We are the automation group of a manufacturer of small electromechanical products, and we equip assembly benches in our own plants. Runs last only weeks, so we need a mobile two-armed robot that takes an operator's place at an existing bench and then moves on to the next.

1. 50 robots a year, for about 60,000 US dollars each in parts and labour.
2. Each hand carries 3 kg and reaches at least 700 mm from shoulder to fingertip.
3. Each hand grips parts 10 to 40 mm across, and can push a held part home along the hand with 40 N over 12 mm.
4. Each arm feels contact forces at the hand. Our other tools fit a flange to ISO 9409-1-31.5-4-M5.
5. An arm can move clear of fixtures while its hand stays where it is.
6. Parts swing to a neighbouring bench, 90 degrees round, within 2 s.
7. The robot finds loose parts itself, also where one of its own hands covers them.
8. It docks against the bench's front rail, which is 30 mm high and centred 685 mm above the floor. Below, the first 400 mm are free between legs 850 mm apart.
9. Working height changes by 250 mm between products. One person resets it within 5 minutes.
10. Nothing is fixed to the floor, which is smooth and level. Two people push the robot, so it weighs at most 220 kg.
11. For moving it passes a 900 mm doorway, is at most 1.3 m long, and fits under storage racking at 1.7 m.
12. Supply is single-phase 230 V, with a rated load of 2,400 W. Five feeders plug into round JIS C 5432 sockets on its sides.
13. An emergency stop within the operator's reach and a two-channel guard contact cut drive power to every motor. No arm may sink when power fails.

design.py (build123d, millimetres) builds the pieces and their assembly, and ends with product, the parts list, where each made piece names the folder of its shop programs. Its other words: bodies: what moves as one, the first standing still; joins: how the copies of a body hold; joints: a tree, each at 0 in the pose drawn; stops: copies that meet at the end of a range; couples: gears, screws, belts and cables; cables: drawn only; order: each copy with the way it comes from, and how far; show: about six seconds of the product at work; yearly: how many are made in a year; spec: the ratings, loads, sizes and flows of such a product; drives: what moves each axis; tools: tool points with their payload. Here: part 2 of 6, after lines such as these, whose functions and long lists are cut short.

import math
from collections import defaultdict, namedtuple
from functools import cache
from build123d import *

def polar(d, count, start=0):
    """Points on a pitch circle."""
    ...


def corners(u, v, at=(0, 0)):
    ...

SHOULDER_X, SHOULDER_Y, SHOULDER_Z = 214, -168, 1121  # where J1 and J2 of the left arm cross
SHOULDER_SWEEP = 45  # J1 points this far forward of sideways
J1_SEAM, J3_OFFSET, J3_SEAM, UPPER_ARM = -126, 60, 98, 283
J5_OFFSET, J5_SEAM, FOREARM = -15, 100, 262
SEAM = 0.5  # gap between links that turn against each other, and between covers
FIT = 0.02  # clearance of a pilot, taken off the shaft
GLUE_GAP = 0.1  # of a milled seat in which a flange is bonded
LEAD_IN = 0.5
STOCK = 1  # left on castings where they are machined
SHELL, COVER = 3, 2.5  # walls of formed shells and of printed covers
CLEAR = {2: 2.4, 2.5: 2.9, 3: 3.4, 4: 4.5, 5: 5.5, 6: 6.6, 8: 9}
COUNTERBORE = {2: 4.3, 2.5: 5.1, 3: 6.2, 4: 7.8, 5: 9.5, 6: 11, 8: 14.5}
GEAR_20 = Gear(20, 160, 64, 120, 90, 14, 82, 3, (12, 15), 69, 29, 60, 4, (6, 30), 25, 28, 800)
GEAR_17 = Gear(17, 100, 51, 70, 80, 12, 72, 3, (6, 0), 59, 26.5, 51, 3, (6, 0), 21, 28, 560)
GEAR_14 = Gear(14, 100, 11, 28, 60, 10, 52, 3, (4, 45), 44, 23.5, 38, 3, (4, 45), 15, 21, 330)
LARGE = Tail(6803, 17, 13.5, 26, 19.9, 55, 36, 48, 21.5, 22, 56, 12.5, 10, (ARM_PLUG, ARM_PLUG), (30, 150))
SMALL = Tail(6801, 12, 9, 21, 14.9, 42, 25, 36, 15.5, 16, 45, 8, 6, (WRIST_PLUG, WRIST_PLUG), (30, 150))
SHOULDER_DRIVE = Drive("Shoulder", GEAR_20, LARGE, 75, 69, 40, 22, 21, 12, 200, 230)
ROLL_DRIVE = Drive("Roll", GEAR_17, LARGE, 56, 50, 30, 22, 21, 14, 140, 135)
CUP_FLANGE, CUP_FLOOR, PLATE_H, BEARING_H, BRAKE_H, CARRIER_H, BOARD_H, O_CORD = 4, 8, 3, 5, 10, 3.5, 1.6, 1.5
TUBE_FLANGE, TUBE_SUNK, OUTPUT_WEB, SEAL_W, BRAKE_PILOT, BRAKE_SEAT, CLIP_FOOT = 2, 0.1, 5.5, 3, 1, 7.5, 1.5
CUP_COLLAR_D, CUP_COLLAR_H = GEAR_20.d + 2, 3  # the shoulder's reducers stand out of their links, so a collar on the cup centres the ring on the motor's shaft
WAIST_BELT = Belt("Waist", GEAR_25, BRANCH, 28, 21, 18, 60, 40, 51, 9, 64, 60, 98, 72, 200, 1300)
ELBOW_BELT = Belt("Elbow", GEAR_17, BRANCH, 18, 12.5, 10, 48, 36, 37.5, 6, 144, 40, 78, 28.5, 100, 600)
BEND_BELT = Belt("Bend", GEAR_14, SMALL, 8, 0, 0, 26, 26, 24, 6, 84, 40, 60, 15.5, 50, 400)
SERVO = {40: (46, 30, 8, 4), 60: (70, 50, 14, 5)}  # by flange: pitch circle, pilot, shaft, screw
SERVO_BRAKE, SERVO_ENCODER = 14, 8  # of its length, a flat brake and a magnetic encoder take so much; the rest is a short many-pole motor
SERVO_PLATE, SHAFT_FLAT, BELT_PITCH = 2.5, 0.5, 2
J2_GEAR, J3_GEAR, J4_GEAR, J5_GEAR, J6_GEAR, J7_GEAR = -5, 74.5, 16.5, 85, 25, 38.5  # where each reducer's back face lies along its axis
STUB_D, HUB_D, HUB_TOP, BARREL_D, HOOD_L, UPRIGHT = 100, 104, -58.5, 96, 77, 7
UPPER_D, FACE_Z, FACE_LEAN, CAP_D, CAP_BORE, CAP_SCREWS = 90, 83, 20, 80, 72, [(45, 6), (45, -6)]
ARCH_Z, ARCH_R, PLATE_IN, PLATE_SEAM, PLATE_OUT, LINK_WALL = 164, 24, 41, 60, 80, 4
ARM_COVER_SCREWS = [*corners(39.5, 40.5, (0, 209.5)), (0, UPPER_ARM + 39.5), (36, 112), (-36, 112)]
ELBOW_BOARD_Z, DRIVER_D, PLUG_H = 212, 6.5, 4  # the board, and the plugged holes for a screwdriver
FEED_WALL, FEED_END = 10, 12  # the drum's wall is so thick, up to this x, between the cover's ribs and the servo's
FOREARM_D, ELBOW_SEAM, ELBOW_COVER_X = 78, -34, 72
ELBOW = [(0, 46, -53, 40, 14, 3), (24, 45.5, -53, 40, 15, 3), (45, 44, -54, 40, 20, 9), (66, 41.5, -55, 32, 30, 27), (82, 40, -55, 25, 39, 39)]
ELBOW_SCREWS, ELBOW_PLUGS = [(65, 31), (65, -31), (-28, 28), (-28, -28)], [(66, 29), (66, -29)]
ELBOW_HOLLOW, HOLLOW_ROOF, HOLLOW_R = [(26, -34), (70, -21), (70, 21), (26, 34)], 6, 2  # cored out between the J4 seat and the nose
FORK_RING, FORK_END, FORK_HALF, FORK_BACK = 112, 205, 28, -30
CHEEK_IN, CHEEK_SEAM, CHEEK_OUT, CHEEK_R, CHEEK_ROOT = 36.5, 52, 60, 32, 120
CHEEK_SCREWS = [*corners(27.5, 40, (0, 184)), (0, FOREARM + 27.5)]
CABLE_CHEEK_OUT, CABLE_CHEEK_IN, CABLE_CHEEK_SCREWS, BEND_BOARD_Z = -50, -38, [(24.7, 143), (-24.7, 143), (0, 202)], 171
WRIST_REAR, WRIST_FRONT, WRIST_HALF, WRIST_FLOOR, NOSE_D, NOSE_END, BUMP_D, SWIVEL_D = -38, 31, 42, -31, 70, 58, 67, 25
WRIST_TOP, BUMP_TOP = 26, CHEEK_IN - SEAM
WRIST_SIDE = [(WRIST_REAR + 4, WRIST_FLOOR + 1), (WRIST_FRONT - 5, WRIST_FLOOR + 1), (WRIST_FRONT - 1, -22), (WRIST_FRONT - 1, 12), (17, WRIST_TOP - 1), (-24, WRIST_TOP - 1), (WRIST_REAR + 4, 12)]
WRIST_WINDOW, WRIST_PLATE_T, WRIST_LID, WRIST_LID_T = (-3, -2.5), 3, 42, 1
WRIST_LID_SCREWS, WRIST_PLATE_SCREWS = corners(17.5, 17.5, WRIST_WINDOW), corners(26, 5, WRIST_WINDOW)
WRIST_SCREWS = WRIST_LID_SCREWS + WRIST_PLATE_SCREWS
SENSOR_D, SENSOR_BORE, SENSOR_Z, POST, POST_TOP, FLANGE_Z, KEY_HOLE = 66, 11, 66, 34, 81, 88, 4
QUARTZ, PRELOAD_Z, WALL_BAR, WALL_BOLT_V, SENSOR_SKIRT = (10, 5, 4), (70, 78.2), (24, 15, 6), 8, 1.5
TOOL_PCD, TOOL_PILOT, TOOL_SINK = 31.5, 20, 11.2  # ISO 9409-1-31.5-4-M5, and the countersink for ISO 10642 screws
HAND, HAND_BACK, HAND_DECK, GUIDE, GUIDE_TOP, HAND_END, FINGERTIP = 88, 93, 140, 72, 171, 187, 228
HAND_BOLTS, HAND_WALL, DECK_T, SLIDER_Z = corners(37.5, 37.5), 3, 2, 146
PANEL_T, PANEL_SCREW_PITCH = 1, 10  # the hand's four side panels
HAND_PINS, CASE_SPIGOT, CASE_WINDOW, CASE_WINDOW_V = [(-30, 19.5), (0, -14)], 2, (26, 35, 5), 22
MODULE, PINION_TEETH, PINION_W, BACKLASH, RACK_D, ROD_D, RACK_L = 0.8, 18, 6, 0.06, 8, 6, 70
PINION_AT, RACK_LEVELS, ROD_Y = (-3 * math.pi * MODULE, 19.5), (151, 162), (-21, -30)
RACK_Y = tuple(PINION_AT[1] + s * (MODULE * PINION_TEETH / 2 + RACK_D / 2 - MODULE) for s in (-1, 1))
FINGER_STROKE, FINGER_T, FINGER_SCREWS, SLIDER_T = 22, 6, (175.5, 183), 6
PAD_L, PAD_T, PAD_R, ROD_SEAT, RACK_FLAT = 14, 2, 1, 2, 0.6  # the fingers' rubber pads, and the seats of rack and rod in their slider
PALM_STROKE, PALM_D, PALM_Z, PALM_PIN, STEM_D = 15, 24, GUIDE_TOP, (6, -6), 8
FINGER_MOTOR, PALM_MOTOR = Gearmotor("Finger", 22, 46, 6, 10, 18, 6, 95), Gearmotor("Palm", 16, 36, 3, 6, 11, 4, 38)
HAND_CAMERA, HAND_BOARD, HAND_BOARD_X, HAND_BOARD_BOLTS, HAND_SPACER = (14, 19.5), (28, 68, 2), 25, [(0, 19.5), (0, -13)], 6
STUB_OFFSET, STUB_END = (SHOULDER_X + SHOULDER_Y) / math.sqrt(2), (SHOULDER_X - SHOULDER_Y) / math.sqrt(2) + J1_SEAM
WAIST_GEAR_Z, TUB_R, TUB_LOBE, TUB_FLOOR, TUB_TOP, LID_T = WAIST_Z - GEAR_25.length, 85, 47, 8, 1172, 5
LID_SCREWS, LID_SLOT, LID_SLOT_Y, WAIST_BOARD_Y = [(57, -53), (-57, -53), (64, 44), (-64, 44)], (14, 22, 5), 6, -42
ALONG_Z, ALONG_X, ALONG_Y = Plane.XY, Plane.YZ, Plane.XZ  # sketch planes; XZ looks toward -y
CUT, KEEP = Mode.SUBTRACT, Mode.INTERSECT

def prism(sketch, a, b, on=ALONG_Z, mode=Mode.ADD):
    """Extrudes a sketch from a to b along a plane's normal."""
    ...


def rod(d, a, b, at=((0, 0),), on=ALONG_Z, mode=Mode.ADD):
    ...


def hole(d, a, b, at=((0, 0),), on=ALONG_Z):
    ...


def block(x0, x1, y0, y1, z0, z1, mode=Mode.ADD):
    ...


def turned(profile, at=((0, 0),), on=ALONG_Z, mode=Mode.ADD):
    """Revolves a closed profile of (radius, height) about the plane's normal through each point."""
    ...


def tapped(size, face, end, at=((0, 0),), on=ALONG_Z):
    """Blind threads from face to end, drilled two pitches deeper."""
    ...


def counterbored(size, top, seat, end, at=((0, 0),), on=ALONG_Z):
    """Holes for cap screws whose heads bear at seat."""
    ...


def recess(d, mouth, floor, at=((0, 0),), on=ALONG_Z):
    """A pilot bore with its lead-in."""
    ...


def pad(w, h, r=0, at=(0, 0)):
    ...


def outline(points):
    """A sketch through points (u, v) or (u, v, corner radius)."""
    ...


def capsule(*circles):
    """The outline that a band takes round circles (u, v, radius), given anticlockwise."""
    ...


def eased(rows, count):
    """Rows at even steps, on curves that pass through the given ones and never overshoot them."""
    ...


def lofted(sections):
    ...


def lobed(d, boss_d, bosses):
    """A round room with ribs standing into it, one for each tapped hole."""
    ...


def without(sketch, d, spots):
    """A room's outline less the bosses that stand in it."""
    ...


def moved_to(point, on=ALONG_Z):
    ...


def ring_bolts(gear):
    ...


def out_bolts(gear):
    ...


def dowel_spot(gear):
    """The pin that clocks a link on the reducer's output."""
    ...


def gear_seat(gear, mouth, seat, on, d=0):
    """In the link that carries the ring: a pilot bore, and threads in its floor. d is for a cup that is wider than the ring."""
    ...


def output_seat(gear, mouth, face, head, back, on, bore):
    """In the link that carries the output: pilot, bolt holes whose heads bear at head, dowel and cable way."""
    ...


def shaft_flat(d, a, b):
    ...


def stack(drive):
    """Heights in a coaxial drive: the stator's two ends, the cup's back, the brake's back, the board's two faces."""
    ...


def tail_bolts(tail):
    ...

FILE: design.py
@cache
def make_cable_tube(d, bore, length, flange_d):
    """Keeps the harness off the spinning shaft. Its flange, at z = 0, is bonded in a pilot bore and shut in by the next link; both mouths are chamfered."""
    r, inner, rim, c = d / 2, bore / 2, flange_d / 2, 0.3
    with BuildPart() as tube:
        turned([(inner + 1, -TUBE_SUNK), (rim, -TUBE_SUNK), (rim, c - TUBE_FLANGE), (rim - c, -TUBE_FLANGE), (r, -TUBE_FLANGE), (r, c - length), (r - c, -length), (inner + c, -length), (inner, 0.6 * c - length), (inner, -0.6 - TUBE_SUNK)])
    return tube.part


def make_drive_tube(drive):
    return make_cable_tube(drive.tail.tube_d, drive.tail.tube_bore, drive.gear.length - stack(drive)[-1] + 3, drive.gear.flange_d)


def pulley_h(belt):
    return belt.belt_w + 2


def make_belt_tube(belt):
    return make_cable_tube(belt.tube_d, belt.tube_bore, belt.pulley_z + pulley_h(belt) + 1 + TUBE_FLANGE, belt.gear.flange_d)


@cache
def make_gear_input(belt):
    """Wave generator on its own shaft, hollow where the harness passes; it runs in the reducer's bearings."""
    gear, top = belt.gear, belt.pulley_z + pulley_h(belt)
    with BuildPart() as shaft:
        rod(belt.input_d - FIT, 2.2, top)
        shaft_flat(belt.input_d, belt.pulley_z, top)
        rod(2 * gear.spline_r - 0.1, 2.2, gear.length - OUTPUT_WEB - 0.2)
        if belt.tube_d:
            hole(belt.tube_d + 1, 0, top)
    return shaft.part


def pitch_r(teeth):
    return teeth * BELT_PITCH / (2 * math.pi)


def belt_length(belt):
    """To the nearest whole tooth; the slots of the servo's plate take up the rest."""
    a, b = pitch_r(belt.pulley_teeth), pitch_r(belt.pinion_teeth)
    return BELT_PITCH * round((2 * belt.centres + math.pi * (a + b) + (a - b) ** 2 / belt.centres) / BELT_PITCH)


@cache
def make_pulley(teeth, bore, belt_w, flanged=False):
    """Only the servo's pulley has flanges: the belt is hung on it first, and then slides onto the reducer's."""
    # Pulley and belt are drawn at the pitch line, without teeth
    r, h = pitch_r(teeth), belt_w + 2
    with BuildPart() as pulley:
        rod(2 * r, 0, h)
        for z in (0, h - 0.7) * flanged:
            rod(2 * r + 4, z, z + 0.7)
        hole(bore, 0, h)
        hole(3, 0, r, [(0, h / 2)], ALONG_X)
    return pulley.part


@cache
def make_belt(belt):
    band = lambda t: capsule((0, 0, pitch_r(belt.pulley_teeth) + t), (belt.centres, 0, pitch_r(belt.pinion_teeth) + t))
    with BuildPart() as loop:
        prism(band(1.3), 1, 1 + belt.belt_w)
        prism(band(0), 1, 1 + belt.belt_w, mode=CUT)
    return loop.part


def servo_bolts(belt):
    return polar(SERVO[belt.flange][0], 4 if belt.flange > 40 else 2, 45)


@cache
def make_servo_case(belt):
    """Motor, brake and encoder in one case; its face is at z = 0 and its shaft points along +z."""
    _, pilot, shaft, screw = SERVO[belt.flange]
    w, length = belt.flange, belt.servo_l
    with BuildPart() as case:
        prism(pad(w, w, w / 10), -9, 0)
        prism(pad(w, w, w / 4), SERVO_ENCODER + SERVO_BRAKE - length, -9)
        rod(w - 1, SERVO_ENCODER - length, SERVO_ENCODER + SERVO_BRAKE - length)
        rod(w - 2, -length, SERVO_ENCODER - length)
        rod(pilot - FIT, 0, 2)
        hole(shaft + 0.08, 16 - length, 2)
        hole(w / 2 + 1, 23.9 - length, -11.9)
        hole(screw, -9, 0, servo_bolts(belt))
    return case.part


def servo_reach(belt):
    """From the servo's face to the far side of its pulley."""
    return belt.servo_z - belt.pulley_z if belt is WAIST_BELT else belt.pulley_z + pulley_h(belt) - belt.servo_z


@cache
def make_servo_rotor(belt):
    d, end = SERVO[belt.flange][2], servo_reach(belt)
    with BuildPart() as rotor:
        rod(d - FIT, 17 - belt.servo_l, end)
        shaft_flat(d, end - pulley_h(belt), end)
        rod(belt.flange / 2, 24 - belt.servo_l, -12)
    return rotor.part


PLATE_SLOTS = {"Waist": (-9, 42, 5), "Elbow": (0, 30.5, 4), "Bend": (0, 24.5, 3)}  # along the belt, across it, screw


def plate_bolts(belt):
    u, v, _ = PLATE_SLOTS[belt.name]
    return [(u, v), (u, -v)]


@cache
def make_servo_plate(belt):
    """Slots along x let the servo be drawn back to tension the belt."""
    (u, v, screw), (_, pilot, _, servo_screw) = PLATE_SLOTS[belt.name], SERVO[belt.flange]
    half, wing = belt.flange / 2 + 1, v + screw * 1.2
    with BuildPart() as plate:
        with BuildSketch():
            add(pad(2 * half, 2 * half, belt.flange / 10 + 1))
            add(pad(5 * screw, 2 * wing, 3, (u, 0)))
            Circle(pilot / 2 + 0.1, mode=CUT)
            with Locations(servo_bolts(belt)):
                Circle(CLEAR[servo_screw] / 2, mode=CUT)
            with Locations(plate_bolts(belt)):
                SlotCenterToCenter(3, CLEAR[screw], mode=CUT)
        extrude(amount=SERVO_PLATE)
    return plate.part


# ================================================================ arm links: investment castings, machined at their seats
# Each has a body, rooms that the wax die's slides draw out along the named direction, and its machined features.
FAR = 150


def casting(body, rooms):
    with BuildPart() as cast:
        add(body)
        for room in rooms.values():
            add(room, mode=CUT)
    return cast.part


def skirt_room(gear, mouth, back):
    """As cast: room for a reducer that stands out of the link before."""
    ring, out, top = gear.d / 2 + SEAM - STOCK, gear.out_d / 2 - STOCK, back + gear.ring_h + 1 - STOCK
    turned([(0, mouth - FAR), (ring, mouth - FAR), (ring, top), (out, top), (out, back + gear.length - STOCK), (0, back + gear.length - STOCK)])


def skirt_seat(gear, mouth, back):
    face = back + gear.length
    hole(gear.d + 2 * SEAM, mouth, back + gear.ring_h + 1)
    output_seat(gear, back + gear.ring_h + 1, face, face + 6, face + 6, ALONG_Z, 26)


HUB_FLOOR = J1_SEAM + GEAR_20.length + 6
LID_FIXINGS, HOOD_SCREWS = [(24, 38), (24, -38)], [(0, 41), (0, -41)]
HUB_RIB_W, HUB_NOTCHES = 33, (J1_SEAM + 12, HUB_TOP - 16)  # the notched ribs along the hub
UPRIGHT_FACE = J2_GEAR - CUP_FLANGE
UPRIGHT_BACK = UPRIGHT_FACE - UPRIGHT
COLLAR_ROOM_D, COLLAR_ROOM_H = CUP_COLLAR_D + 2 * SEAM, CUP_COLLAR_H + 1  # hub and hood leave room for the motor cups' collars
RIB_Y, RIB_TOP, RIB_FOOT_R, RIB_TOP_R, RIB_GAP = 23, -13, 46.5, 42, 1  # behind the upright, outside the J1 bolts and inside the hood


def upright_ribs(foot, mode):
    """Two ribs that tie the upright to the hub's wall, and climb it beside the J2 motor's cup."""
    with BuildSketch(mode=Mode.PRIVATE) as section:
        add(pad(HUB_D, RIB_TOP - foot, 0, (0, (RIB_TOP + foot) / 2)))
        Rectangle(2 * RIB_Y, 2 * FAR, mode=CUT)
        Circle(SHOULDER_DRIVE.cup_d / 2 + RIB_GAP, mode=CUT)
    prism(section.sketch, -HUB_D / 2, UPRIGHT_BACK, ALONG_X, mode)


@cache
def shoulder_casting():
    r, mouth = HUB_D / 2, J1_SEAM + SEAM - STOCK
    with BuildPart() as body:
        upright_ribs(HUB_TOP, Mode.ADD)
        turned([(0, HUB_TOP), (RIB_FOOT_R, HUB_TOP), (RIB_TOP_R, RIB_TOP), (0, RIB_TOP)], mode=KEEP)
        prism(pad(HUB_RIB_W, HUB_D - 1, 6, (-HUB_RIB_W / 2, 0)), J1_SEAM + 2, HUB_TOP - 5)
        for z in HUB_NOTCHES:
            block(-r, -HUB_RIB_W + 10, -r, r, z - 4, z + 4, CUT)
        turned([(0, mouth), (r, mouth), (r, HUB_TOP - 5), (r - 2, HUB_TOP), (0, HUB_TOP)])
        with BuildSketch(ALONG_X.offset(UPRIGHT_BACK)):
            Circle(GEAR_20.d / 2 + 0.2)
            add(outline([(-44, HUB_TOP - 2), (44, HUB_TOP - 2), (40, -12), (-40, -12)]))
        extrude(amount=UPRIGHT + STOCK)
    with BuildPart() as below:
        skirt_room(GEAR_20, mouth, J1_SEAM)
        prism(pad(35, 26, 12, (-4.5, 0)), J1_SEAM, HUB_FLOOR + 22)  # the harness's way under the upright
    with BuildPart() as above:
        prism(lobed(HUB_D - 10, 9, LID_FIXINGS), HUB_FLOOR, FAR)
        block(UPRIGHT_BACK, UPRIGHT_FACE + STOCK, -r, r, HUB_FLOOR, FAR, CUT)
        upright_ribs(HUB_FLOOR, CUT)
    return body.part, {"-Z": below.part, "+Z": above.part}


@cache
def make_shoulder():
    """Link 1: a hub on J1 with an upright that carries the J2 drive."""
    with BuildPart() as link:
        add(casting(*shoulder_casting()))
        hole(HUB_D + 2, J1_SEAM - 5, J1_SEAM + SEAM)
        skirt_seat(GEAR_20, J1_SEAM, J1_SEAM)
        hole(COLLAR_ROOM_D, J1_SEAM, J1_SEAM + COLLAR_ROOM_H)
        block(UPRIGHT_FACE, 0, -50, 50, -47, 50, CUT)
        recess(SHOULDER_DRIVE.cup_d, UPRIGHT_FACE, UPRIGHT_BACK, on=ALONG_X)
        tapped(3, UPRIGHT_FACE, UPRIGHT_BACK - 1, ring_bolts(GEAR_20), ALONG_X)
        hole(3, UPRIGHT_BACK, UPRIGHT_FACE, HOOD_SCREWS, ALONG_X)
        tapped(3, HUB_TOP, HUB_TOP - 7, LID_FIXINGS)
    return link.part


@cache
def make_shoulder_hood():
    """Covers the J2 drive and the cable's way from the hub."""
    foot, r = HUB_TOP + SEAM, BARREL_D / 2
    with BuildPart() as hood:
        rod(BARREL_D, -HOOD_L, 0, on=ALONG_X)
        fillet(hood.faces().sort_by(Axis.X)[0].edges(), 4)
        turned([(0, foot), (r + 2, foot), (r - 3, 0), (0, 0)])
        hole(BARREL_D - 2 * COVER, COVER - HOOD_L, 1, on=ALONG_X)
        hole(COLLAR_ROOM_D, UPRIGHT_FACE - 1, 1, on=ALONG_X)
        turned([(0, foot - 1), (r + 2 - COVER, foot - 1), (r - 3 - COVER, 0), (0, 0)], mode=CUT)
        block(0, 60, -60, 60, -60, 60, CUT)
        for y, z in HOOD_SCREWS:
            prism(pad(6.5, 8.5, 2, (y, z * 1.035)), 10 - HOOD_L, UPRIGHT_BACK, ALONG_X)
            prism(pad(10, 9.5, 3, (y, z * 1.012)), 2 - HOOD_L, 10 - HOOD_L, ALONG_X)
        counterbored(3, -HOOD_L, 7 - HOOD_L, UPRIGHT_BACK, HOOD_SCREWS, ALONG_X)
        for _, z in HOOD_SCREWS:  # the heads lie in notches of the rim
            block(-HOOD_L, 7 - HOOD_L, -3, 3, z, z * 1.25, CUT)
    return hood.part


@cache
def make_hub_lid():
    with BuildPart() as lid:
        rod(HUB_D - 4, HUB_TOP, HUB_TOP + COVER)
        block(SEAM, 60, -60, 60, -70, 0, KEEP)
        turned([(0, HUB_TOP), (1.7, HUB_TOP), (1.7, HUB_TOP + COVER - 1.66), (3.36, HUB_TOP + COVER), (0, HUB_TOP + COVER)], LID_FIXINGS, mode=CUT)
    return lid.part


CAP_PLANE = Plane(Pos(0, 0, FACE_Z) * Rot(0, -FACE_LEAN, 0))
J3_PLANE = moved_to((0, 0, J3_OFFSET), ALONG_X)
BARREL_FLOOR, BARREL_SEAT, LUG_Y = J2_GEAR + GEAR_20.length + 6, J2_GEAR + GEAR_20.length + 3.5, 31


@cache
def barrel_casting():
    r, seat = BARREL_D / 2, J3_GEAR - CUP_FLANGE + STOCK
    with BuildPart() as body:
        turned([(0, SEAM - STOCK), (r, SEAM - STOCK), (r, 20), (UPPER_D / 2 + 0.6, 110), (0, 110)])
        rod(UPPER_D, 0, J3_SEAM + STOCK, on=J3_PLANE)
        for side in (1, -1):  # the lugs that mark J2's zero
            prism(outline([(24, side * LUG_Y), (46, side * LUG_Y), (46, side * 38, 2), (27, side * 47, 2)]), 6, 30)
        split(bisect_by=CAP_PLANE, keep=Keep.BOTTOM)
    with BuildPart() as below:
        skirt_room(GEAR_20, 0, J2_GEAR)
        rod(26, 0, BARREL_FLOOR)
    with BuildPart() as above:
        rod(CAP_BORE, BARREL_FLOOR, FAR)
        rod(COUNTERBORE[4] + 0.5, BARREL_SEAT, BARREL_FLOOR, out_bolts(GEAR_20))
    with BuildPart() as branch:
        block(30, FAR, -LUG_Y, LUG_Y, 5, 31)
        add(body.part, mode=CUT)
        rod(ROLL_DRIVE.cup_d + 2, 0, seat, on=J3_PLANE)
        prism(lobed(GEAR_17.d - 2 * STOCK - 2, 9, ring_bolts(GEAR_17)), 52, seat, J3_PLANE)
        rod(GEAR_17.d - 2 * STOCK, seat, FAR, on=J3_PLANE)
    return body.part, {"-Z": below.part, "+Z": above.part, "+X": branch.part}


@cache
def make_barrel():
    """Link 2: a barrel on J2 with a slanted face for the blue cap, and a branch that houses the J3 drive."""
    with BuildPart() as link:
        add(casting(*barrel_casting()))
        hole(BARREL_D + 2, -5, SEAM)
        skirt_seat(GEAR_20, 0, J2_GEAR)
        hole(UPPER_D + 2, J3_SEAM, FAR, on=J3_PLANE)
        gear_seat(GEAR_17, J3_SEAM, J3_GEAR - CUP_FLANGE, J3_PLANE)
        tapped(2, 0, -5, CAP_SCREWS, CAP_PLANE)
    return link.part


@cache
def make_joint_cap():
    r = CAP_D / 2
    with BuildPart() as cap:
        turned([(0, -2.5), (r - 9, -2.5), (r - 7, 0), (r, 0), (r, 2.5), (r - 1.5, 4), (r - 7.5, 4), (r - 10.5, -0.5), (0, -0.5)])
        for u, v in CAP_SCREWS:
            prism(capsule((u, v, 2.8), (u - 8, v, 2.8)), 0, 1.5)
        hole(CLEAR[2], 0, 2, CAP_SCREWS)
    return cap.part


ELBOW_SERVO_Z, ARM_FLOOR, ARM_FACE = UPPER_ARM - ELBOW_BELT.centres, J4_GEAR + ELBOW_BELT.servo_z, J3_GEAR + GEAR_17.length
J4_PLANE = moved_to((0, 0, UPPER_ARM), ALONG_X)
ELBOW_BOARD_BOLTS = [(u, ELBOW_BOARD_Z + v) for u, v in tail_bolts(LARGE)]


def arm_side(inset, top):
    """The upper arm seen from outside."""
    r = UPPER_D / 2 - inset
    with BuildSketch(mode=Mode.PRIVATE) as side:
        add(pad(2 * r, UPPER_ARM - top, 0, (0, (UPPER_ARM + top) / 2)))
        with Locations((0, UPPER_ARM)):
            Circle(r)
    return side.sketch


def arm_plan(inset, reach):
    r = UPPER_D / 2 - inset
    with BuildSketch(mode=Mode.PRIVATE) as plan:
        Circle(r)
        add(pad(reach, 2 * r, 0, (reach / 2, 0)))
    return plan.sketch


@cache
def upper_arm_casting():
    top, inner, seam, roof = J3_SEAM + SEAM - STOCK, PLATE_IN - STOCK, PLATE_SEAM + STOCK, ARM_FACE + 6
    with BuildPart() as body:
        prism(arm_side(0, top), -50, seam, ALONG_X)
        prism(arm_plan(0, seam), top, 400, mode=KEEP)
        prism(outline([(-60, ARCH_Z), (inner, ARCH_Z, ARCH_R), (inner, 400), (-60, 400)]), -50, 50, ALONG_Y, CUT)
    with BuildPart() as room:
        prism(arm_plan(LINK_WALL, ARM_FLOOR), roof, ARCH_Z - LINK_WALL)
        for side in (1, -1):  # ribs for the servo's plate, and the pads through which the melt feeds them
            block(-50, ARM_FLOOR, side * 26, side * 50, ELBOW_SERVO_Z - 5, ELBOW_SERVO_Z + 5, CUT)
            block(-50, FEED_END, side * (UPPER_D / 2 - FEED_WALL), side * 50, roof, ELBOW_SERVO_Z, CUT)
        prism(arm_side(LINK_WALL, roof), ARM_FLOOR, FAR, ALONG_X)
        for y, z in ARM_COVER_SCREWS[-2:]:
            prism(pad(21, 21, 5.5, (y + math.copysign(5, y), z - 5)), -50, seam, ALONG_X, CUT)
        for side in (1, -1):  # thick walls where the plate leaves the drum
            block(ARM_FLOOR, seam, side * 35, side * 50, ARM_COVER_SCREWS[1][1], ARM_COVER_SCREWS[0][1], CUT)
        hole(11, ARM_FLOOR, seam, ARM_COVER_SCREWS[:-2], ALONG_X)
        hole(GEAR_17.out_d + 6, ARM_FLOOR, J4_GEAR + GEAR_17.length + 6, on=J4_PLANE)
        hole(7, ARM_FLOOR, ARM_FLOOR + 3, ELBOW_BOARD_BOLTS, ALONG_X)
    with BuildPart() as pins:
        rod(DRIVER_D, ARCH_Z - LINK_WALL, UPPER_ARM + FAR, out_bolts(GEAR_17))  # the driver's way to the J3 bolts
    return body.part, {"+X": room.part, "+Z": pins.part}


@cache
def make_upper_arm():
    """Link 3: a drum on J3 that holds the elbow's servo, and a side plate in which the belt runs down to J4."""
    face = J4_GEAR + GEAR_17.length
    with BuildPart() as link:
        add(casting(*upper_arm_casting()))
        block(-50, 70, -50, 50, 90, J3_SEAM + SEAM, CUT)
        block(PLATE_SEAM, 70, -50, 50, 90, 400, CUT)
        block(30, PLATE_IN, -50, 50, UPPER_ARM - 52, 400, CUT)
        output_seat(GEAR_17, J3_SEAM + SEAM, ARM_FACE, ARM_FACE + 6, ARM_FACE + 6, ALONG_Z, 19)
        output_seat(GEAR_17, PLATE_IN, face, face + 3, face + 6, J4_PLANE, 22)
        tapped(4, ARM_FLOOR, ARM_FLOOR - 9, [(v, ELBOW_SERVO_Z) for _, v in plate_bolts(ELBOW_BELT)], ALONG_X)
        tapped(3, PLATE_SEAM, PLATE_SEAM - 7, ARM_COVER_SCREWS, ALONG_X)
        tapped(2.5, ARM_FLOOR + 3, ARM_FLOOR - 2, ELBOW_BOARD_BOLTS, ALONG_X)
    return link.part


def arm_cover_body(inset):
    top, out = J3_SEAM + SEAM + 1 + inset, PLATE_OUT - inset
    with BuildPart() as body:
        prism(arm_side(inset, top), PLATE_SEAM - inset, out, ALONG_X)
        prism(outline([(PLATE_SEAM + 2, top), (PLATE_SEAM + 2, top - 5), (out + 1, top - 5), (out + 1, top + 14)]), -50, 50, ALONG_Y, CUT)
        rim = [e for e in body.edges() if e.center().X > PLATE_SEAM + 4 and (abs(e.center().Y) > 30 or e.center().Z > UPPER_ARM)]
        fillet([e for e in rim if e.bounding_box().size.X < 0.1], 14 - inset)
    return body.part


@cache
def make_arm_cover():
    with BuildPart() as room:
        add(arm_cover_body(COVER))
        hole(11, PLATE_SEAM - 5, PLATE_OUT, ARM_COVER_SCREWS, ALONG_X)
    with BuildPart() as cover:
        add(arm_cover_body(0))
        add(room.part, mode=CUT)
        counterbored(3, PLATE_OUT, PLATE_SEAM + 6, PLATE_SEAM, ARM_COVER_SCREWS, ALONG_X)
    return cover.part


J5_PLANE = moved_to((0, 0, J5_OFFSET), ALONG_X)


@cache
def elbow_body(inset=0):
    section = lambda x, half, z0, z1, r0, r1: ALONG_X.offset(x).location * outline([(half - inset, z0 + inset, r0 - inset), (half - inset, z1 - inset, max(r1 - inset, 1)), (inset - half, z1 - inset, max(r1 - inset, 1)), (inset - half, z0 + inset, r0 - inset)])
    _, half, z0, z1, r0, r1 = ELBOW[0]
    with BuildPart() as body:
        revolve(ALONG_X.location * outline([(0, z0 + inset), (half - inset, z0 + inset, r0 - inset), (half - inset, z1 - inset, max(r1 - inset, 1)), (0, z1 - inset)]), Axis.Z, 180)
        add(lofted([section(*row) for row in eased(ELBOW, 8)]))
    return body.part


@cache
def elbow_casting():
    seat = J5_GEAR - CUP_FLANGE + STOCK
    with BuildPart() as body:
        add(elbow_body())
        rod(FOREARM_D, ELBOW[-1][0], J5_SEAM + STOCK, on=J5_PLANE)
        block(-60, ELBOW_COVER_X, -60, 60, -60, ELBOW_SEAM - STOCK, CUT)
    plan = without(capsule((0, 0, ELBOW[0][1] - LINK_WALL), (52, -20, 16), (52, 20, 16)), 11, ELBOW_SCREWS)
    with BuildSketch() as hollow:  # the walls beside it thicken toward the nose, from which the melt feeds them
        add(outline(ELBOW_HOLLOW))
        add(plan, mode=KEEP)
        Circle(GEAR_17.d / 2 + LINK_WALL, mode=CUT)
        offset(amount=-HOLLOW_R)
        offset(amount=HOLLOW_R)
    with BuildPart() as room:
        prism(hollow.sketch, 0, FAR)
        add(elbow_body(HOLLOW_ROOF), mode=KEEP)
        prism(plan, -FAR, J4_GEAR - 7)
    with BuildPart() as above:
        rod(GEAR_17.d - 2 * STOCK, J4_GEAR + STOCK, FAR)
    with BuildPart() as nose:
        rod(SMALL.board_d + 1.5, 50, seat, on=J5_PLANE)
        rod(GEAR_14.d - 2 * STOCK, seat, FAR, on=J5_PLANE)
    return body.part, {"-Z": room.part, "+Z": above.part, "+X": nose.part}


@cache
def make_elbow():
    """Link 4: carries the ring of the J4 reducer in its outer side and the J5 drive in its nose."""
    with BuildPart() as link:
        add(casting(*elbow_casting()))
        block(-60, ELBOW_COVER_X - 1, -60, 60, -60, ELBOW_SEAM, CUT)
        hole(FOREARM_D + 2, J5_SEAM, FAR, on=J5_PLANE)
        gear_seat(GEAR_14, J5_SEAM, J5_GEAR - CUP_FLANGE, J5_PLANE)
        block(-60, 60, -60, 60, ELBOW[0][3] - SEAM, 60, CUT)
        recess(GEAR_17.d, ELBOW[0][3] - SEAM, J4_GEAR)
        hole(3, J4_GEAR - 7, J4_GEAR, ring_bolts(GEAR_17))
        hole(GEAR_17.flange_d + GLUE_GAP, J4_GEAR - TUBE_FLANGE, J4_GEAR)
        hole(18, J4_GEAR - 7, J4_GEAR)
        tapped(3, ELBOW_SEAM, ELBOW_SEAM + 7, ELBOW_SCREWS)
        turned([(0, 40), (3.1, 40), (3.1, 20), (0, 18.87)], ELBOW_PLUGS, mode=CUT)  # sockets for the zeroing jig
    return link.part


@cache
def make_elbow_cover():
    with BuildPart() as room:
        add(elbow_body(COVER))
        hole(10, -60, 0, ELBOW_SCREWS)
    with BuildPart() as cover:
        add(elbow_body())
        add(room.part, mode=CUT)
        block(-60, ELBOW_COVER_X - 1 - SEAM, -60, 60, -60, ELBOW_SEAM, KEEP)
        counterbored(3, -60, ELBOW_SEAM - 4, ELBOW_SEAM, ELBOW_SCREWS)
    return cover.part


J6_PLANE = moved_to((0, 0, FOREARM), ALONG_X)
BEND_SERVO_Z, CHEEK_FLOOR, FORK_FACE = FOREARM - BEND_BELT.centres, J6_GEAR + BEND_BELT.servo_z, J5_GEAR + GEAR_14.length
FORK_FLOOR, BELT_WAY = FORK_FACE + 7, (21, 53, 10, (0, -16))  # the J6 pulley and its belt lie between the reducer's bolts


def cheek_side(inset):
    return capsule((0, FOREARM, CHEEK_R - inset), (18 - CHEEK_R, CHEEK_ROOT + 18, 18 - inset), (CHEEK_R - 18, CHEEK_ROOT + 18, 18 - inset))


def cheek_slope(inset=0):
    """Takes the corner off the belt cheek where it leaves the ring."""
    prism(outline([(CHEEK_IN + 1, CHEEK_ROOT - 1 + inset), (CHEEK_IN + 1, 100), (70, 100), (70, CHEEK_ROOT + 32 + inset)]), -50, 50, ALONG_Y, CUT)


@cache
def fork_casting():
    with BuildPart() as body:
        prism(cheek_side(0), CHEEK_IN - STOCK, CHEEK_SEAM + STOCK, ALONG_X)
        cheek_slope()
        rod(FOREARM_D, J5_SEAM + SEAM - STOCK, FORK_RING)
        block(FORK_BACK, CHEEK_IN, -FORK_HALF, FORK_HALF, FORK_RING + 16, FORK_END)
        loft([Pos(0, 0, z) * outline([(FORK_BACK, -half), (x, -half, r), (x, half, r), (FORK_BACK, half)]) for z, x, half, r in ((FORK_RING, 35, 24.6, 18), (FORK_RING + 16, CHEEK_IN + 3, FORK_HALF, 6))])
        prism(outline([(FORK_BACK, 128), (CHEEK_IN, 128), (CHEEK_IN, FORK_END), (20, FORK_END), (FORK_BACK, 140)]), 1 - CHEEK_R, CHEEK_R - 1, ALONG_Y)  # webs that stiffen the cheek
    with BuildPart() as back:
        prism(pad(43, FORK_END - 6 - FORK_FLOOR, 3, (0, (FORK_END - 6 + FORK_FLOOR) / 2)), -FAR, CHEEK_IN - 4, ALONG_X)
        rod(GEAR_14.out_d - 2 * STOCK, -FAR, J6_GEAR + GEAR_14.length - STOCK, on=J6_PLANE)
    with BuildPart() as room:
        prism(without(cheek_side(3.4), 9, CHEEK_SCREWS), CHEEK_FLOOR, FAR, ALONG_X)
        block(0, FAR, -40, 40, 100, CHEEK_ROOT + 22, CUT)
        for side in (1, -1):  # thick walls where the cheek leaves the box
            block(CHEEK_FLOOR, CHEEK_SEAM + STOCK, side * 21, side * 40, FORK_END - 3, FOREARM, CUT)
        hole(2 * CHEEK_R, CHEEK_FLOOR, CHEEK_SEAM + STOCK, on=J6_PLANE)
        prism(pad(43, 42, 3, (0, BEND_SERVO_Z)), 20, CHEEK_FLOOR, ALONG_X)
    with BuildPart() as pins:
        rod(DRIVER_D, FORK_END - 6, FOREARM + FAR, out_bolts(GEAR_14))  # the driver's way to the J5 bolts
    return body.part, {"-X": back.part, "+X": room.part, "+Z": pins.part}

@cache
def make_fork():
    """Link 5: a ring on J5, a box for the J6 servo, and the thick cheek in which its belt runs."""
    face = J6_GEAR + GEAR_14.length
    with BuildPart() as link:
        add(casting(*fork_casting()))
        hole(FOREARM_D + 2, 90, J5_SEAM + SEAM)
        block(CHEEK_SEAM, 70, -50, 50, FORK_RING, 400, CUT)
        block(30, CHEEK_IN, -50, 50, FOREARM - 45, 400, CUT)
        output_seat(GEAR_14, J5_SEAM + SEAM, FORK_FACE, FORK_FLOOR, FORK_FLOOR, ALONG_Z, 14)
        output_seat(GEAR_14, CHEEK_IN, face, CHEEK_SEAM, CHEEK_SEAM, J6_PLANE, 11)
        prism(pad(*BELT_WAY), face, CHEEK_SEAM, J6_PLANE, CUT)
        tapped(3, CHEEK_FLOOR, CHEEK_FLOOR - 7, [(v, BEND_SERVO_Z) for _, v in plate_bolts(BEND_BELT)], ALONG_X)
        tapped(2.5, CHEEK_SEAM, CHEEK_SEAM - 6, CHEEK_SCREWS, ALONG_X)
        tapped(3, FORK_BACK, FORK_BACK + 7, CABLE_CHEEK_SCREWS, ALONG_X)
    return link.part


@cache
def make_belt_cover():
    with BuildPart() as room:
        prism(without(cheek_side(COVER), 8, CHEEK_SCREWS), CHEEK_SEAM, CHEEK_OUT - 2, ALONG_X)
        block(0, FAR, -40, 40, 100, CHEEK_ROOT + 26, CUT)
    with BuildPart() as cover:
        prism(cheek_side(0), CHEEK_SEAM, CHEEK_OUT, ALONG_X)
        fillet(cover.faces().sort_by(Axis.X)[-1].edges(), 3.5)
        cheek_slope()
        block(0, FAR, -40, 40, 100, CHEEK_ROOT + 14.5, CUT)
        add(room.part, mode=CUT)
        counterbored(2.5, CHEEK_OUT, CHEEK_SEAM + 3, CHEEK_SEAM, CHEEK_SCREWS, ALONG_X)
    return cover.part


BEND_BOARD_BOLTS = [(u, BEND_BOARD_Z + v) for u, v in tail_bolts(SMALL)]


def cable_cheek_body(inset):
    root, out = FORK_RING + SEAM + inset, CABLE_CHEEK_OUT + inset
    side = capsule((0, FOREARM, 19 - inset), (-18, 226, 12 - inset), (-18, 142, 12 - inset), (-13, root + 12 - inset, 12 - inset), (13, root + 12 - inset, 12 - inset), (18, 142, 12 - inset), (18, 226, 12 - inset))
    with BuildPart() as body:
        prism(side, out, FORK_BACK + bool(inset), ALONG_X)
        prism(outline([(CABLE_CHEEK_IN - inset, FORK_END + 8 - inset), (FORK_BACK + 2, FORK_END - 2 - inset), (FORK_BACK + 2, 300), (CABLE_CHEEK_IN - inset, 300)]), -40, 40, ALONG_Y, CUT)
        prism(outline([(FORK_BACK - 6 + inset, root - 1), (out - 1, 150 + inset), (out - 1, root - 1)]), -40, 40, ALONG_Y, CUT)
    return body.part


@cache
def make_cable_cheek():
    """The thin cheek: it leads the harness round J6 into the wrist, and holds J6's driver board."""
    with BuildPart() as room:
        add(cable_cheek_body(2))
        hole(9, CABLE_CHEEK_OUT, 0, CABLE_CHEEK_SCREWS, ALONG_X)
        hole(6, CABLE_CHEEK_OUT, CABLE_CHEEK_OUT + 7, BEND_BOARD_BOLTS, ALONG_X)
    with BuildPart() as cheek:
        add(cable_cheek_body(0))
        rod(SWIVEL_D + 5, CABLE_CHEEK_IN, WRIST_FLOOR - SEAM, on=J6_PLANE)
        rod(SWIVEL_D - 1, CABLE_CHEEK_IN, WRIST_FLOOR + 2.5, on=J6_PLANE)
        add(room.part, mode=CUT)
        hole(SWIVEL_D - 4, CABLE_CHEEK_IN - 3, 0, on=J6_PLANE)
        counterbored(3, CABLE_CHEEK_OUT, FORK_BACK - 4, FORK_BACK, CABLE_CHEEK_SCREWS, ALONG_X)
        hole(1.7, CABLE_CHEEK_OUT + 1.2, CABLE_CHEEK_OUT + 7, BEND_BOARD_BOLTS, ALONG_X)
    return cheek.part


@cache
def wrist_casting():
    seat = J7_GEAR - CUP_FLANGE + STOCK
    with BuildPart() as body:
        prism(pad(WRIST_FRONT - WRIST_REAR, BUMP_D + 1, 6, ((WRIST_FRONT + WRIST_REAR) / 2, 0)), WRIST_FLOOR, WRIST_TOP)
        prism(outline([(*p, 3) for p in WRIST_SIDE]), -WRIST_HALF, WRIST_HALF, ALONG_Y)
        rod(BUMP_D, WRIST_TOP, BUMP_TOP)
        turned([(0, WRIST_FRONT - 4), (NOSE_D / 2 - 4, WRIST_FRONT - 4), (NOSE_D / 2, WRIST_FRONT + 3), (NOSE_D / 2, NOSE_END + STOCK), (0, NOSE_END + STOCK)], on=ALONG_X)
    with BuildPart() as nose:
        rod(SMALL.board_d + 1.5, WRIST_REAR + LINK_WALL, seat, on=ALONG_X)
        prism(pad(14, 12, 3, (0, WRIST_FLOOR + 9.5)), WRIST_REAR + LINK_WALL, seat, ALONG_X)
        rod(GEAR_14.d - 2 * STOCK, seat, FAR, on=ALONG_X)
    rooms = {"+X": nose.part}
    for name, way in (("-Y", 1), ("+Y", -1)):
        with BuildPart() as window:
            rod(42, 0, way * FAR, [WRIST_WINDOW], ALONG_Y)
        rooms[name] = window.part
    with BuildPart() as above:
        rod(GEAR_14.d - 2 * STOCK, J6_GEAR + STOCK, FAR)
    with BuildPart() as below:
        rod(SWIVEL_D, -FAR, -18)
    return body.part, rooms | {"+Z": above.part, "-Z": below.part}


@cache
def make_wrist():
    """Link 6: the ring of the J6 reducer lies in its crown, the J7 drive in its nose."""
    with BuildPart() as link:
        add(casting(*wrist_casting()))
        hole(NOSE_D + 2, NOSE_END, FAR, on=ALONG_X)
        gear_seat(GEAR_14, NOSE_END, J7_GEAR - CUP_FLANGE, ALONG_X)
        recess(GEAR_14.d, BUMP_TOP, J6_GEAR)
        tapped(3, J6_GEAR, J6_GEAR - 6, ring_bolts(GEAR_14))
        for way in (1, -1):
            tapped(2.5, way * WRIST_HALF, way * (WRIST_HALF - 6), WRIST_SCREWS, ALONG_Y)
    return link.part


@cache
def make_wrist_plate():
    with BuildPart() as plate:
        prism(outline([(*p, 3) for p in WRIST_SIDE]), 0, WRIST_PLATE_T)
        hole(CLEAR[2.5], 0, WRIST_PLATE_T, WRIST_SCREWS)
        hole(WRIST_LID - 6, 0, WRIST_PLATE_T, [WRIST_WINDOW])
    return plate.part


@cache
def make_wrist_lid():
    """Behind it lie the plugs of the J7 drive."""
    with BuildPart() as lid:
        prism(pad(WRIST_LID, WRIST_LID, 3, WRIST_WINDOW), 0, WRIST_LID_T)
        hole(CLEAR[2.5], 0, WRIST_LID_T, WRIST_LID_SCREWS)
    return lid.part


# ================================================================ force sensor and hand
SIDES = [Plane(Rot(0, 0, a) * ALONG_X.location) for a in (0, 90, 180, 270)]  # the hand's four faces
TOOL_BOLTS, TOOL_DOWEL = polar(TOOL_PCD, 4, 45), [(TOOL_PCD / 2, 0)]
WRIST_FACE = J7_GEAR + GEAR_14.length
PINIONS = [PINION_AT, (-PINION_AT[1], PINION_AT[0])]
GUIDE_Z, PINION_ROOM, PALM_LIMIT = HAND_DECK + DECK_T, 17.5, PALM_Z - 21
WALL_IN, WALL_TOP = POST / 2 + QUARTZ[2], POST_TOP + 1
PRELOAD_BOLTS, WALL_BOLTS = [(0, z) for z in PRELOAD_Z], [(WALL_IN + WALL_BAR[2] / 2, way * WALL_BOLT_V) for way in (1, -1)]
SENSOR_BOLTS, SENSOR_SEAT = corners(*WALL_BOLTS[0]) + corners(*WALL_BOLTS[0][::-1]), FLANGE_Z - 3.2
CASE, CASE_MID = HAND - 2 * PANEL_T, (HAND_BACK + HAND_DECK) / 2
CASE_WINDOWS, PANEL_SCREWS = ([(way * v, CASE_MID) for way in (1, -1)] for v in (CASE_WINDOW_V, PANEL_SCREW_PITCH / 2))
# The board hangs under the motor deck with its sockets toward the wrist. On it: the harness's socket, and the others with their number of ways.
HAND_BOARD_PLACE = Pos(HAND_BOARD_X, 0, HAND_DECK - HAND_SPACER) * Rot(0, 180, 0)
HAND_SOCKET, HAND_LEADS = (-10, CASE_WINDOW_V), {"grip 1": (11, 12, 8), "grip 2": (11, -22, 8), "palm": (11, -5, 8), "camera": (11, 27, 4), "force": (-11, -CASE_WINDOW_V, 4)}
PAD_FACE = FINGER_T / 2 + 0.2  # from the hand's axis, when it is shut
PINION_HUB, CROSS_PIN, CROSS_PIN_Z, SHAFT_END = 11, (2, 10), GUIDE_Z + 3.5, GUIDE_Z + 7


def sensor_base_blank():
    with BuildPart() as blank:
        rod(SENSOR_D, WRIST_FACE - 2, POST_TOP)
        recess(GEAR_14.out_d, WRIST_FACE - 2, WRIST_FACE)
        hole(SENSOR_BORE, WRIST_FACE, POST_TOP)
    return blank.part


@cache
def make_sensor_base():
    with BuildPart() as base:
        add(sensor_base_blank())
        with BuildSketch(Plane.XY.offset(SENSOR_Z)):
            Circle(SENSOR_D)
            add(pad(POST, POST, 3), mode=CUT)
        extrude(amount=POST_TOP - SENSOR_Z, mode=CUT)
        counterbored(3, POST_TOP, SENSOR_Z + 1, WRIST_FACE, out_bolts(GEAR_14))
        hole(3.1, WRIST_FACE, WRIST_FACE + 3.1, dowel_spot(GEAR_14))
        for side in SIDES:
            tapped(3, POST / 2, POST / 2 - 7, PRELOAD_BOLTS, side)
    return base.part


@cache
def make_quartz_package():
    """Six quartz plates under a lid, on a strip with their three charge amplifiers, reset switches and converter."""
    w, h, t = QUARTZ
    with BuildPart() as package:
        prism(pad(w, h, 0, (0, sum(PRELOAD_Z) / 2)), POST / 2, POST / 2 + t, ALONG_X)
        prism(pad(w + 10, h, 0, (0, sum(PRELOAD_Z) / 2)), POST / 2, POST / 2 + 1.2, ALONG_X)
    return package.part


@cache
def make_sensor_wall():
    """A loose pressure plate: it touches only its package, which so takes the whole pull of two screws, 6 kN. The cover is bolted onto it afterwards."""
    w, h, t = WALL_BAR
    with BuildPart() as wall:
        block(WALL_IN, WALL_IN + t, -w / 2, w / 2, WALL_TOP - h, WALL_TOP)
        hole(CLEAR[3], WALL_IN, WALL_IN + t, PRELOAD_BOLTS, ALONG_X)
        tapped(3, WALL_TOP, WALL_TOP - 8.5, WALL_BOLTS)
    return wall.part


def sensor_cover_blank():
    with BuildPart() as blank:
        rod(SENSOR_D, SENSOR_Z + SEAM, FLANGE_Z)
        recess(TOOL_PILOT, FLANGE_Z, FLANGE_Z - 3)
        recess(SENSOR_D - 2 * SENSOR_SKIRT, SENSOR_Z + SEAM, WALL_TOP)
        hole(SENSOR_BORE, SENSOR_Z, FLANGE_Z)
    return blank.part


@cache
def make_sensor_cover():
    """Stands on the four walls, clear of the base; its end is the tool flange, ISO 9409-1-31.5-4-M5."""
    with BuildPart() as cover:
        add(sensor_cover_blank())
        hole(5, WALL_TOP, FLANGE_Z, TOOL_BOLTS + TOOL_DOWEL)
        counterbored(3, FLANGE_Z, SENSOR_SEAT, WALL_TOP, SENSOR_BOLTS)
        for side in SIDES:  # for the key that checks the preload
            hole(KEY_HOLE, SENSOR_D / 2, SENSOR_D / 2 - 2 * SENSOR_SKIRT, PRELOAD_BOLTS, side)
    return cover.part


def case_spigot(inset=0):
    side = CASE - 2 * HAND_WALL - 0.4 - 2 * inset
    return pad(side, side, 14 - inset)


@cache
def make_hand_back():
    """A rim centres the case, and reamed holes take the gripper's two pins and the one that stands into the tool flange."""
    with BuildPart() as back:
        prism(pad(HAND, HAND, 5), FLANGE_Z, HAND_BACK)
        prism(case_spigot(), HAND_BACK, HAND_BACK + CASE_SPIGOT)
        prism(case_spigot(3), HAND_BACK, HAND_BACK + CASE_SPIGOT, mode=CUT)
        turned([(0, FLANGE_Z), (TOOL_PILOT / 2 - FIT / 2, FLANGE_Z), (TOOL_PILOT / 2 - FIT / 2, FLANGE_Z - 2), (TOOL_PILOT / 2 - LEAD_IN, FLANGE_Z - 2.5), (0, FLANGE_Z - 2.5)])
        hole(SENSOR_BORE, FLANGE_Z - 3, HAND_BACK)
        turned([(0, FLANGE_Z), (CLEAR[5] / 2, FLANGE_Z), (CLEAR[5] / 2, HAND_BACK - (TOOL_SINK - CLEAR[5]) / 2), (TOOL_SINK / 2, HAND_BACK), (0, HAND_BACK)], TOOL_BOLTS, mode=CUT)
        hole(5, FLANGE_Z, HAND_BACK, TOOL_DOWEL + HAND_PINS)
        hole(CLEAR[3], FLANGE_Z, HAND_BACK, HAND_BOLTS)
    return back.part


@cache
def make_hand_case():
    """A frame of square tube; the plugs are reached through its windows."""
    with BuildPart() as case:
        prism(pad(CASE, CASE, 4), HAND_BACK, HAND_DECK)
        prism(pad(CASE - 2 * HAND_WALL, CASE - 2 * HAND_WALL, 1), HAND_BACK, HAND_DECK, mode=CUT)
        for side in SIDES:
            for at in CASE_WINDOWS:
                prism(pad(*CASE_WINDOW, at), CASE / 2 - HAND_WALL, CASE / 2, side, CUT)
            hole(2.5, CASE / 2 - HAND_WALL, CASE / 2, PANEL_SCREWS, side)
    return case.part


@cache
def make_hand_panel():
    with BuildPart() as panel:
        prism(pad(CASE - 8, HAND_DECK - HAND_BACK - SEAM, 1.5, (0, CASE_MID)), 0, PANEL_T)
        hole(CLEAR[2.5], 0, PANEL_T, PANEL_SCREWS)
    return panel.part


@cache
def make_hand_board():
    with BuildPart() as board:
        prism(pad(*HAND_BOARD), 0, BOARD_H)
        hole(2.7, 0, BOARD_H, HAND_BOARD_BOLTS)
    return board.part


def gearmotor_bolts(motor):
    return polar(motor.pcd, 2, 45)


HAND_MOTORS = [(PALM_MOTOR, (0, 0)), *((FINGER_MOTOR, at) for at in PINIONS)]
DECK_BOLTS = [(HAND_BOARD_X - u, v) for u, v in HAND_BOARD_BOLTS]


@cache
def make_motor_deck():
    with BuildPart() as deck:
        prism(pad(HAND, HAND, 4), 0, DECK_T)
        for motor, (x, y) in HAND_MOTORS:
            hole(motor.pilot_d, 0, DECK_T, [(x, y)])
            hole(CLEAR[2], 0, DECK_T, [(x + u, y + v) for u, v in gearmotor_bolts(motor)])
        hole(5, 0, DECK_T, HAND_PINS)
        hole(CLEAR[3], 0, DECK_T, HAND_BOLTS)
        hole(CLEAR[2.5], 0, DECK_T, DECK_BOLTS)
        hole(4.5, 0, DECK_T, [HAND_CAMERA])
    return deck.part


@cache
def make_guide_block():
    """Two pairs of racks and rods slide through it, crossing at two levels."""
    notch = GUIDE - 2
    with BuildPart() as guide:
        prism(pad(HAND, HAND, 3), GUIDE_Z, HAND_END)
        for side in SIDES:
            prism(pad(notch, 100, 3.5, (0, SLIDER_Z + 50)), GUIDE / 2, HAND, side, CUT)
        block(-notch / 2, notch / 2, -HAND, HAND, GUIDE_TOP, 200, CUT)
        block(-HAND, HAND, -notch / 2, notch / 2, GUIDE_TOP, 200, CUT)
        for side, level, pinion in zip(SIDES, RACK_LEVELS, PINIONS):
            hole(RACK_D, -GUIDE / 2, GUIDE / 2, [(y, level) for y in RACK_Y], side)
            hole(ROD_D, -GUIDE / 2, GUIDE / 2, [(y, level) for y in ROD_Y], side)
            hole(PINION_ROOM, GUIDE_Z, level + PINION_W / 2 + 0.5, [pinion])
            hole(4, level, GUIDE_TOP, [pinion])
        for motor, at in HAND_MOTORS:
            hole(motor.pcd + 5, GUIDE_Z, GUIDE_Z + 2.5, [at])
        turned([(0, GUIDE_Z), (2.5, GUIDE_Z), (2.5, GUIDE_Z + 8.3), (2.4, GUIDE_Z + 8.3), (2.4, GUIDE_Z + 9), (0, GUIDE_Z + 9.9)], HAND_PINS, mode=CUT)
        tapped(2.5, GUIDE_Z, GUIDE_Z + 7.5, DECK_BOLTS)
        hole(STEM_D, GUIDE_Z, GUIDE_TOP)
        counterbored(3, GUIDE_Z, PALM_LIMIT + PALM_STROKE, GUIDE_TOP, [PALM_PIN])
        hole(4.5, GUIDE_Z, GUIDE_TOP, [HAND_CAMERA])
        tapped(3, GUIDE_Z, GUIDE_Z + 9, HAND_BOLTS)
    return guide.part


@cache
def make_gearmotor_case(motor):
    with BuildPart() as case:
        rod(motor.d, -motor.length, 0)
        rod(motor.pilot_d - FIT, 0, 1.5)
        hole(motor.shaft_d + 0.05, -8, 1.5)
        hole(motor.shaft_d + 2, -6.1, -3.9)
        tapped(2, 0, -3.5, gearmotor_bolts(motor))
    return case.part


@cache
def make_gearmotor_shaft(motor):
    """A shaft with a cross hole for a pinion's pin, or the palm's M4 lead screw."""
    with BuildPart() as shaft:
        rod(motor.shaft_d - FIT, -7.5, SHAFT_END - HAND_DECK)
        rod(motor.shaft_d + 1.8, -6, -4)
        if motor is PALM_MOTOR:
            rod(4, 3, GUIDE_TOP - HAND_DECK - 1)
        else:
            hole(CROSS_PIN[0], -motor.d, motor.d, [(0, CROSS_PIN_Z - HAND_DECK)], ALONG_X)
    return shaft.part


def involute_wheel(module, teeth):
    """A tooth stands on +y."""
    pitch = module * teeth / 2
    base, tip, root = pitch * math.cos(math.radians(20)), pitch + module, pitch - 1.25 * module
    involute = lambda r: math.tan(a := math.acos(min(base / r, 1))) - a
    half = lambda r: (math.pi * module / 2 - BACKLASH) / (2 * pitch) + involute(pitch) - involute(r)
    at = lambda r, a: Vector(r * math.cos(a), r * math.sin(a))
    radii, edges = [base + (tip - base) * k / 4 for k in range(5)], []
    for k in range(teeth):
        mid, step = math.pi / 2 + 2 * math.pi * k / teeth, 2 * math.pi / teeth
        up, down = [at(r, mid - half(r)) for r in radii], [at(r, mid + half(r)) for r in reversed(radii)]
        foot = at(root, mid + half(base))
        edges += [Edge.make_line(at(root, mid - half(base)), up[0]), Edge.make_spline(up), Edge.make_line(up[-1], down[0]), Edge.make_spline(down), Edge.make_line(down[-1], foot), Edge.make_line(foot, at(root, mid + step - half(base)))]
    return Face(Wire(edges))


def pinion_blank(level, toothed=False):
    low, high, bore = level - PINION_W / 2, level + PINION_W / 2, FINGER_MOTOR.shaft_d / 2
    with BuildPart() as pinion:
        prism(involute_wheel(MODULE, PINION_TEETH), low, high) if toothed else rod(MODULE * (PINION_TEETH + 2), low, high)
        turned([(0, GUIDE_Z + 0.5), (PINION_HUB / 2, GUIDE_Z + 0.5), (PINION_HUB / 2, low), (1.98, low), (1.98, high + 3.2), (1.68, high + 3.5), (0, high + 3.5)])
        turned([(0, GUIDE_Z), (bore, GUIDE_Z), (bore, SHAFT_END + 0.5), (bore - 0.1, SHAFT_END + 0.5), (bore - 0.1, SHAFT_END + 1.5), (0, SHAFT_END + 2.5)], mode=CUT)
    return pinion.part


@cache
def make_pinion(level):
    """A cross pin joins it to its motor's shaft; its tip runs in the guide block."""
    with BuildPart() as pinion:
        add(pinion_blank(level, True))
        hole(CROSS_PIN[0], -PINION_HUB, PINION_HUB, [(0, CROSS_PIN_Z)], ALONG_X)
    return pinion.part


RACK_GAPS = [GUIDE / 2 + PINION_AT[0] + math.pi * MODULE * k for k in range(-2, 17)]  # from the slider's face


def slide_rod_section(d, stock=0):
    """Its foot, below z = 0, sits in the slider. stock is left for the grinder."""
    r, c, on_foot = d / 2 - 0.025 + stock, 0.3 + stock, stock * (d == ROD_D)
    foot, lead = ROD_D / 2 - 0.025 + on_foot, 0.3 + on_foot
    return list(dict.fromkeys([(0, -ROD_SEAT), (foot - lead, -ROD_SEAT), (foot, lead - ROD_SEAT), (foot, 0), (r, 0), (r, RACK_L - c), (r - c, RACK_L), (0, RACK_L)]))


def slide_rod(d):
    turned(slide_rod_section(d))
    tapped(3, -ROD_SEAT, 7)


@cache
def make_guide_rod(d=ROD_D):
    with BuildPart() as guide:
        slide_rod(d)
    return guide.part


@cache
def make_rack():
    """A round rack; its teeth look along +x, and so does the flat on its foot that clocks it."""
    line, slope = RACK_D / 2 - MODULE, math.tan(math.radians(20))
    half = lambda x: (math.pi * MODULE / 2 + BACKLASH) / 2 + (x - line) * slope
    root, top = line - 1.25 * MODULE, RACK_D / 2 + 0.2
    with BuildPart() as rack:
        slide_rod(RACK_D)
        block(ROD_D / 2 - RACK_FLAT, RACK_D, -RACK_D, RACK_D, -ROD_SEAT, 0, CUT)
        with BuildSketch(ALONG_Y):
            for z in RACK_GAPS:
                add(outline([(root, z - half(root)), (top, z - half(top)), (top, z + half(top)), (root, z + half(root))]))
        extrude(amount=RACK_D, both=True, mode=CUT)
    return rack.part


def slider_bolts(way, level):
    """Rack and rod of the slider on the near (1) or far (-1) side of a pair."""
    return [(way * ys[way < 0], level) for ys in (RACK_Y, ROD_Y)]


SLIDER_HOLES = [p for way in (1, -1) for level in RACK_LEVELS for p in slider_bolts(way, level)] + [(0, z) for z in FINGER_SCREWS]


def slider_seats():
    """Outline and depth of each seat: the rack's is flat toward the pinion and lets the rack bear on its shoulder, the rod's is round."""
    for way in (1, -1):
        for (u, z), rod_at in (slider_bolts(way, level) for level in RACK_LEVELS):
            yield pad(ROD_D - RACK_FLAT + FIT, ROD_D, 1.1, (u - (RACK_FLAT - FIT) / 2, z)), ROD_SEAT + 0.2
            yield Pos(*rod_at) * Face(Wire.make_circle(ROD_D / 2)), ROD_SEAT


def slider_blank():
    with BuildPart() as blank:
        prism(pad(GUIDE - 3, HAND_END - SLIDER_Z - SEAM, 3.5, (0, (HAND_END + SLIDER_Z + SEAM) / 2)), 0, SLIDER_T)
    return blank.part


@cache
def make_slider():
    """One pattern of holes suits all four places."""
    with BuildPart() as slider:
        add(slider_blank())
        hole(CLEAR[3], 0, SLIDER_T, SLIDER_HOLES)
        for seat, depth in slider_seats():
            prism(seat, 0, depth, mode=CUT)
    return slider.part


@cache
def make_finger():
    heel, tip = GUIDE / 2, PAD_FACE + PAD_T
    with BuildPart() as finger:
        prism(outline([(heel, GUIDE_TOP + 1), (heel, HAND_END + 1), (heel + SLIDER_T, HAND_END + 1), (tip + 3, FINGERTIP, 1), (tip, FINGERTIP), (tip, FINGERTIP - PAD_L), (26, GUIDE_TOP + 1, 2)]), 0, FINGER_T)
        prism(outline([(33.5, HAND_END + 4.5, 1.5), (12, FINGERTIP - 12, 1.5), (22, HAND_END + 4.5, 1.5)]), 0, FINGER_T, mode=CUT)
        tapped(3, heel, heel - 7, [(z, FINGER_T / 2) for z in FINGER_SCREWS], ALONG_X)
    return finger.part


@cache
def make_finger_pad():
    """At a friction of 0.8, four pads pressed with 30 N hold 96 N: three times the payload's weight."""
    with BuildPart() as rubber:
        prism(pad(FINGER_T, PAD_L, PAD_R, (0, FINGERTIP - PAD_L / 2)), 0, PAD_T)
    return rubber.part


@cache
def make_palm():
    """Its stem is the nut of the lead screw; a screw beside it keeps it from turning and ends its stroke."""
    r, foot = STEM_D / 2 - 0.025, SLIDER_Z
    with BuildPart() as palm:
        turned([(2, foot), (r - LEAD_IN, foot), (r, foot + LEAD_IN), (r, PALM_Z), (PALM_D / 2, PALM_Z), (PALM_D / 2, PALM_Z + 3.5), (PALM_D / 2 - LEAD_IN, PALM_Z + 4), (2.25, PALM_Z + 4), (2.25, foot + 8), (2, foot + 8)])
        hole(3, PALM_Z, PALM_Z + 4, [PALM_PIN])
    return palm.part


@cache
def make_hand_camera():
    with BuildPart() as camera:
        prism(pad(14, 14, 2), 0, 9)
        rod(11, 9, 13)
        hole(6, 12, 13)
    return camera.part


# ================================================================ chest
CHEST_PLACE = Rot(0, 0, -SHOULDER_SWEEP)  # of the frame in the robot
STUBS = [moved_to((0, STUB_OFFSET, SHOULDER_Z), ALONG_X), Plane((-STUB_OFFSET, 0, SHOULDER_Z), (1, 0, 0), (0, -1, 0))]
UPRIGHT_VIEW = Plane(CHEST_PLACE.inverse())  # the robot's x and y, seen in the frame
WAIST_SERVO_Z = WAIST_GEAR_Z + WAIST_BELT.servo_z
WAIST_PLATE_BOLTS = [(-v, WAIST_BELT.centres + u) for u, v in plate_bolts(WAIST_BELT)]
WAIST_BOARD_BOLTS = [(u, WAIST_BOARD_Y + v) for u, v in tail_bolts(LARGE)]


def radial(degrees):
    """A plane that looks outward, so many degrees round from the front toward the left."""
    return Plane(Rot(0, 0, degrees) * ALONG_Y.location)


def tub_plan(inset):
    return capsule((0, 0, TUB_R - inset), (0, WAIST_BELT.centres, TUB_LOBE - inset))
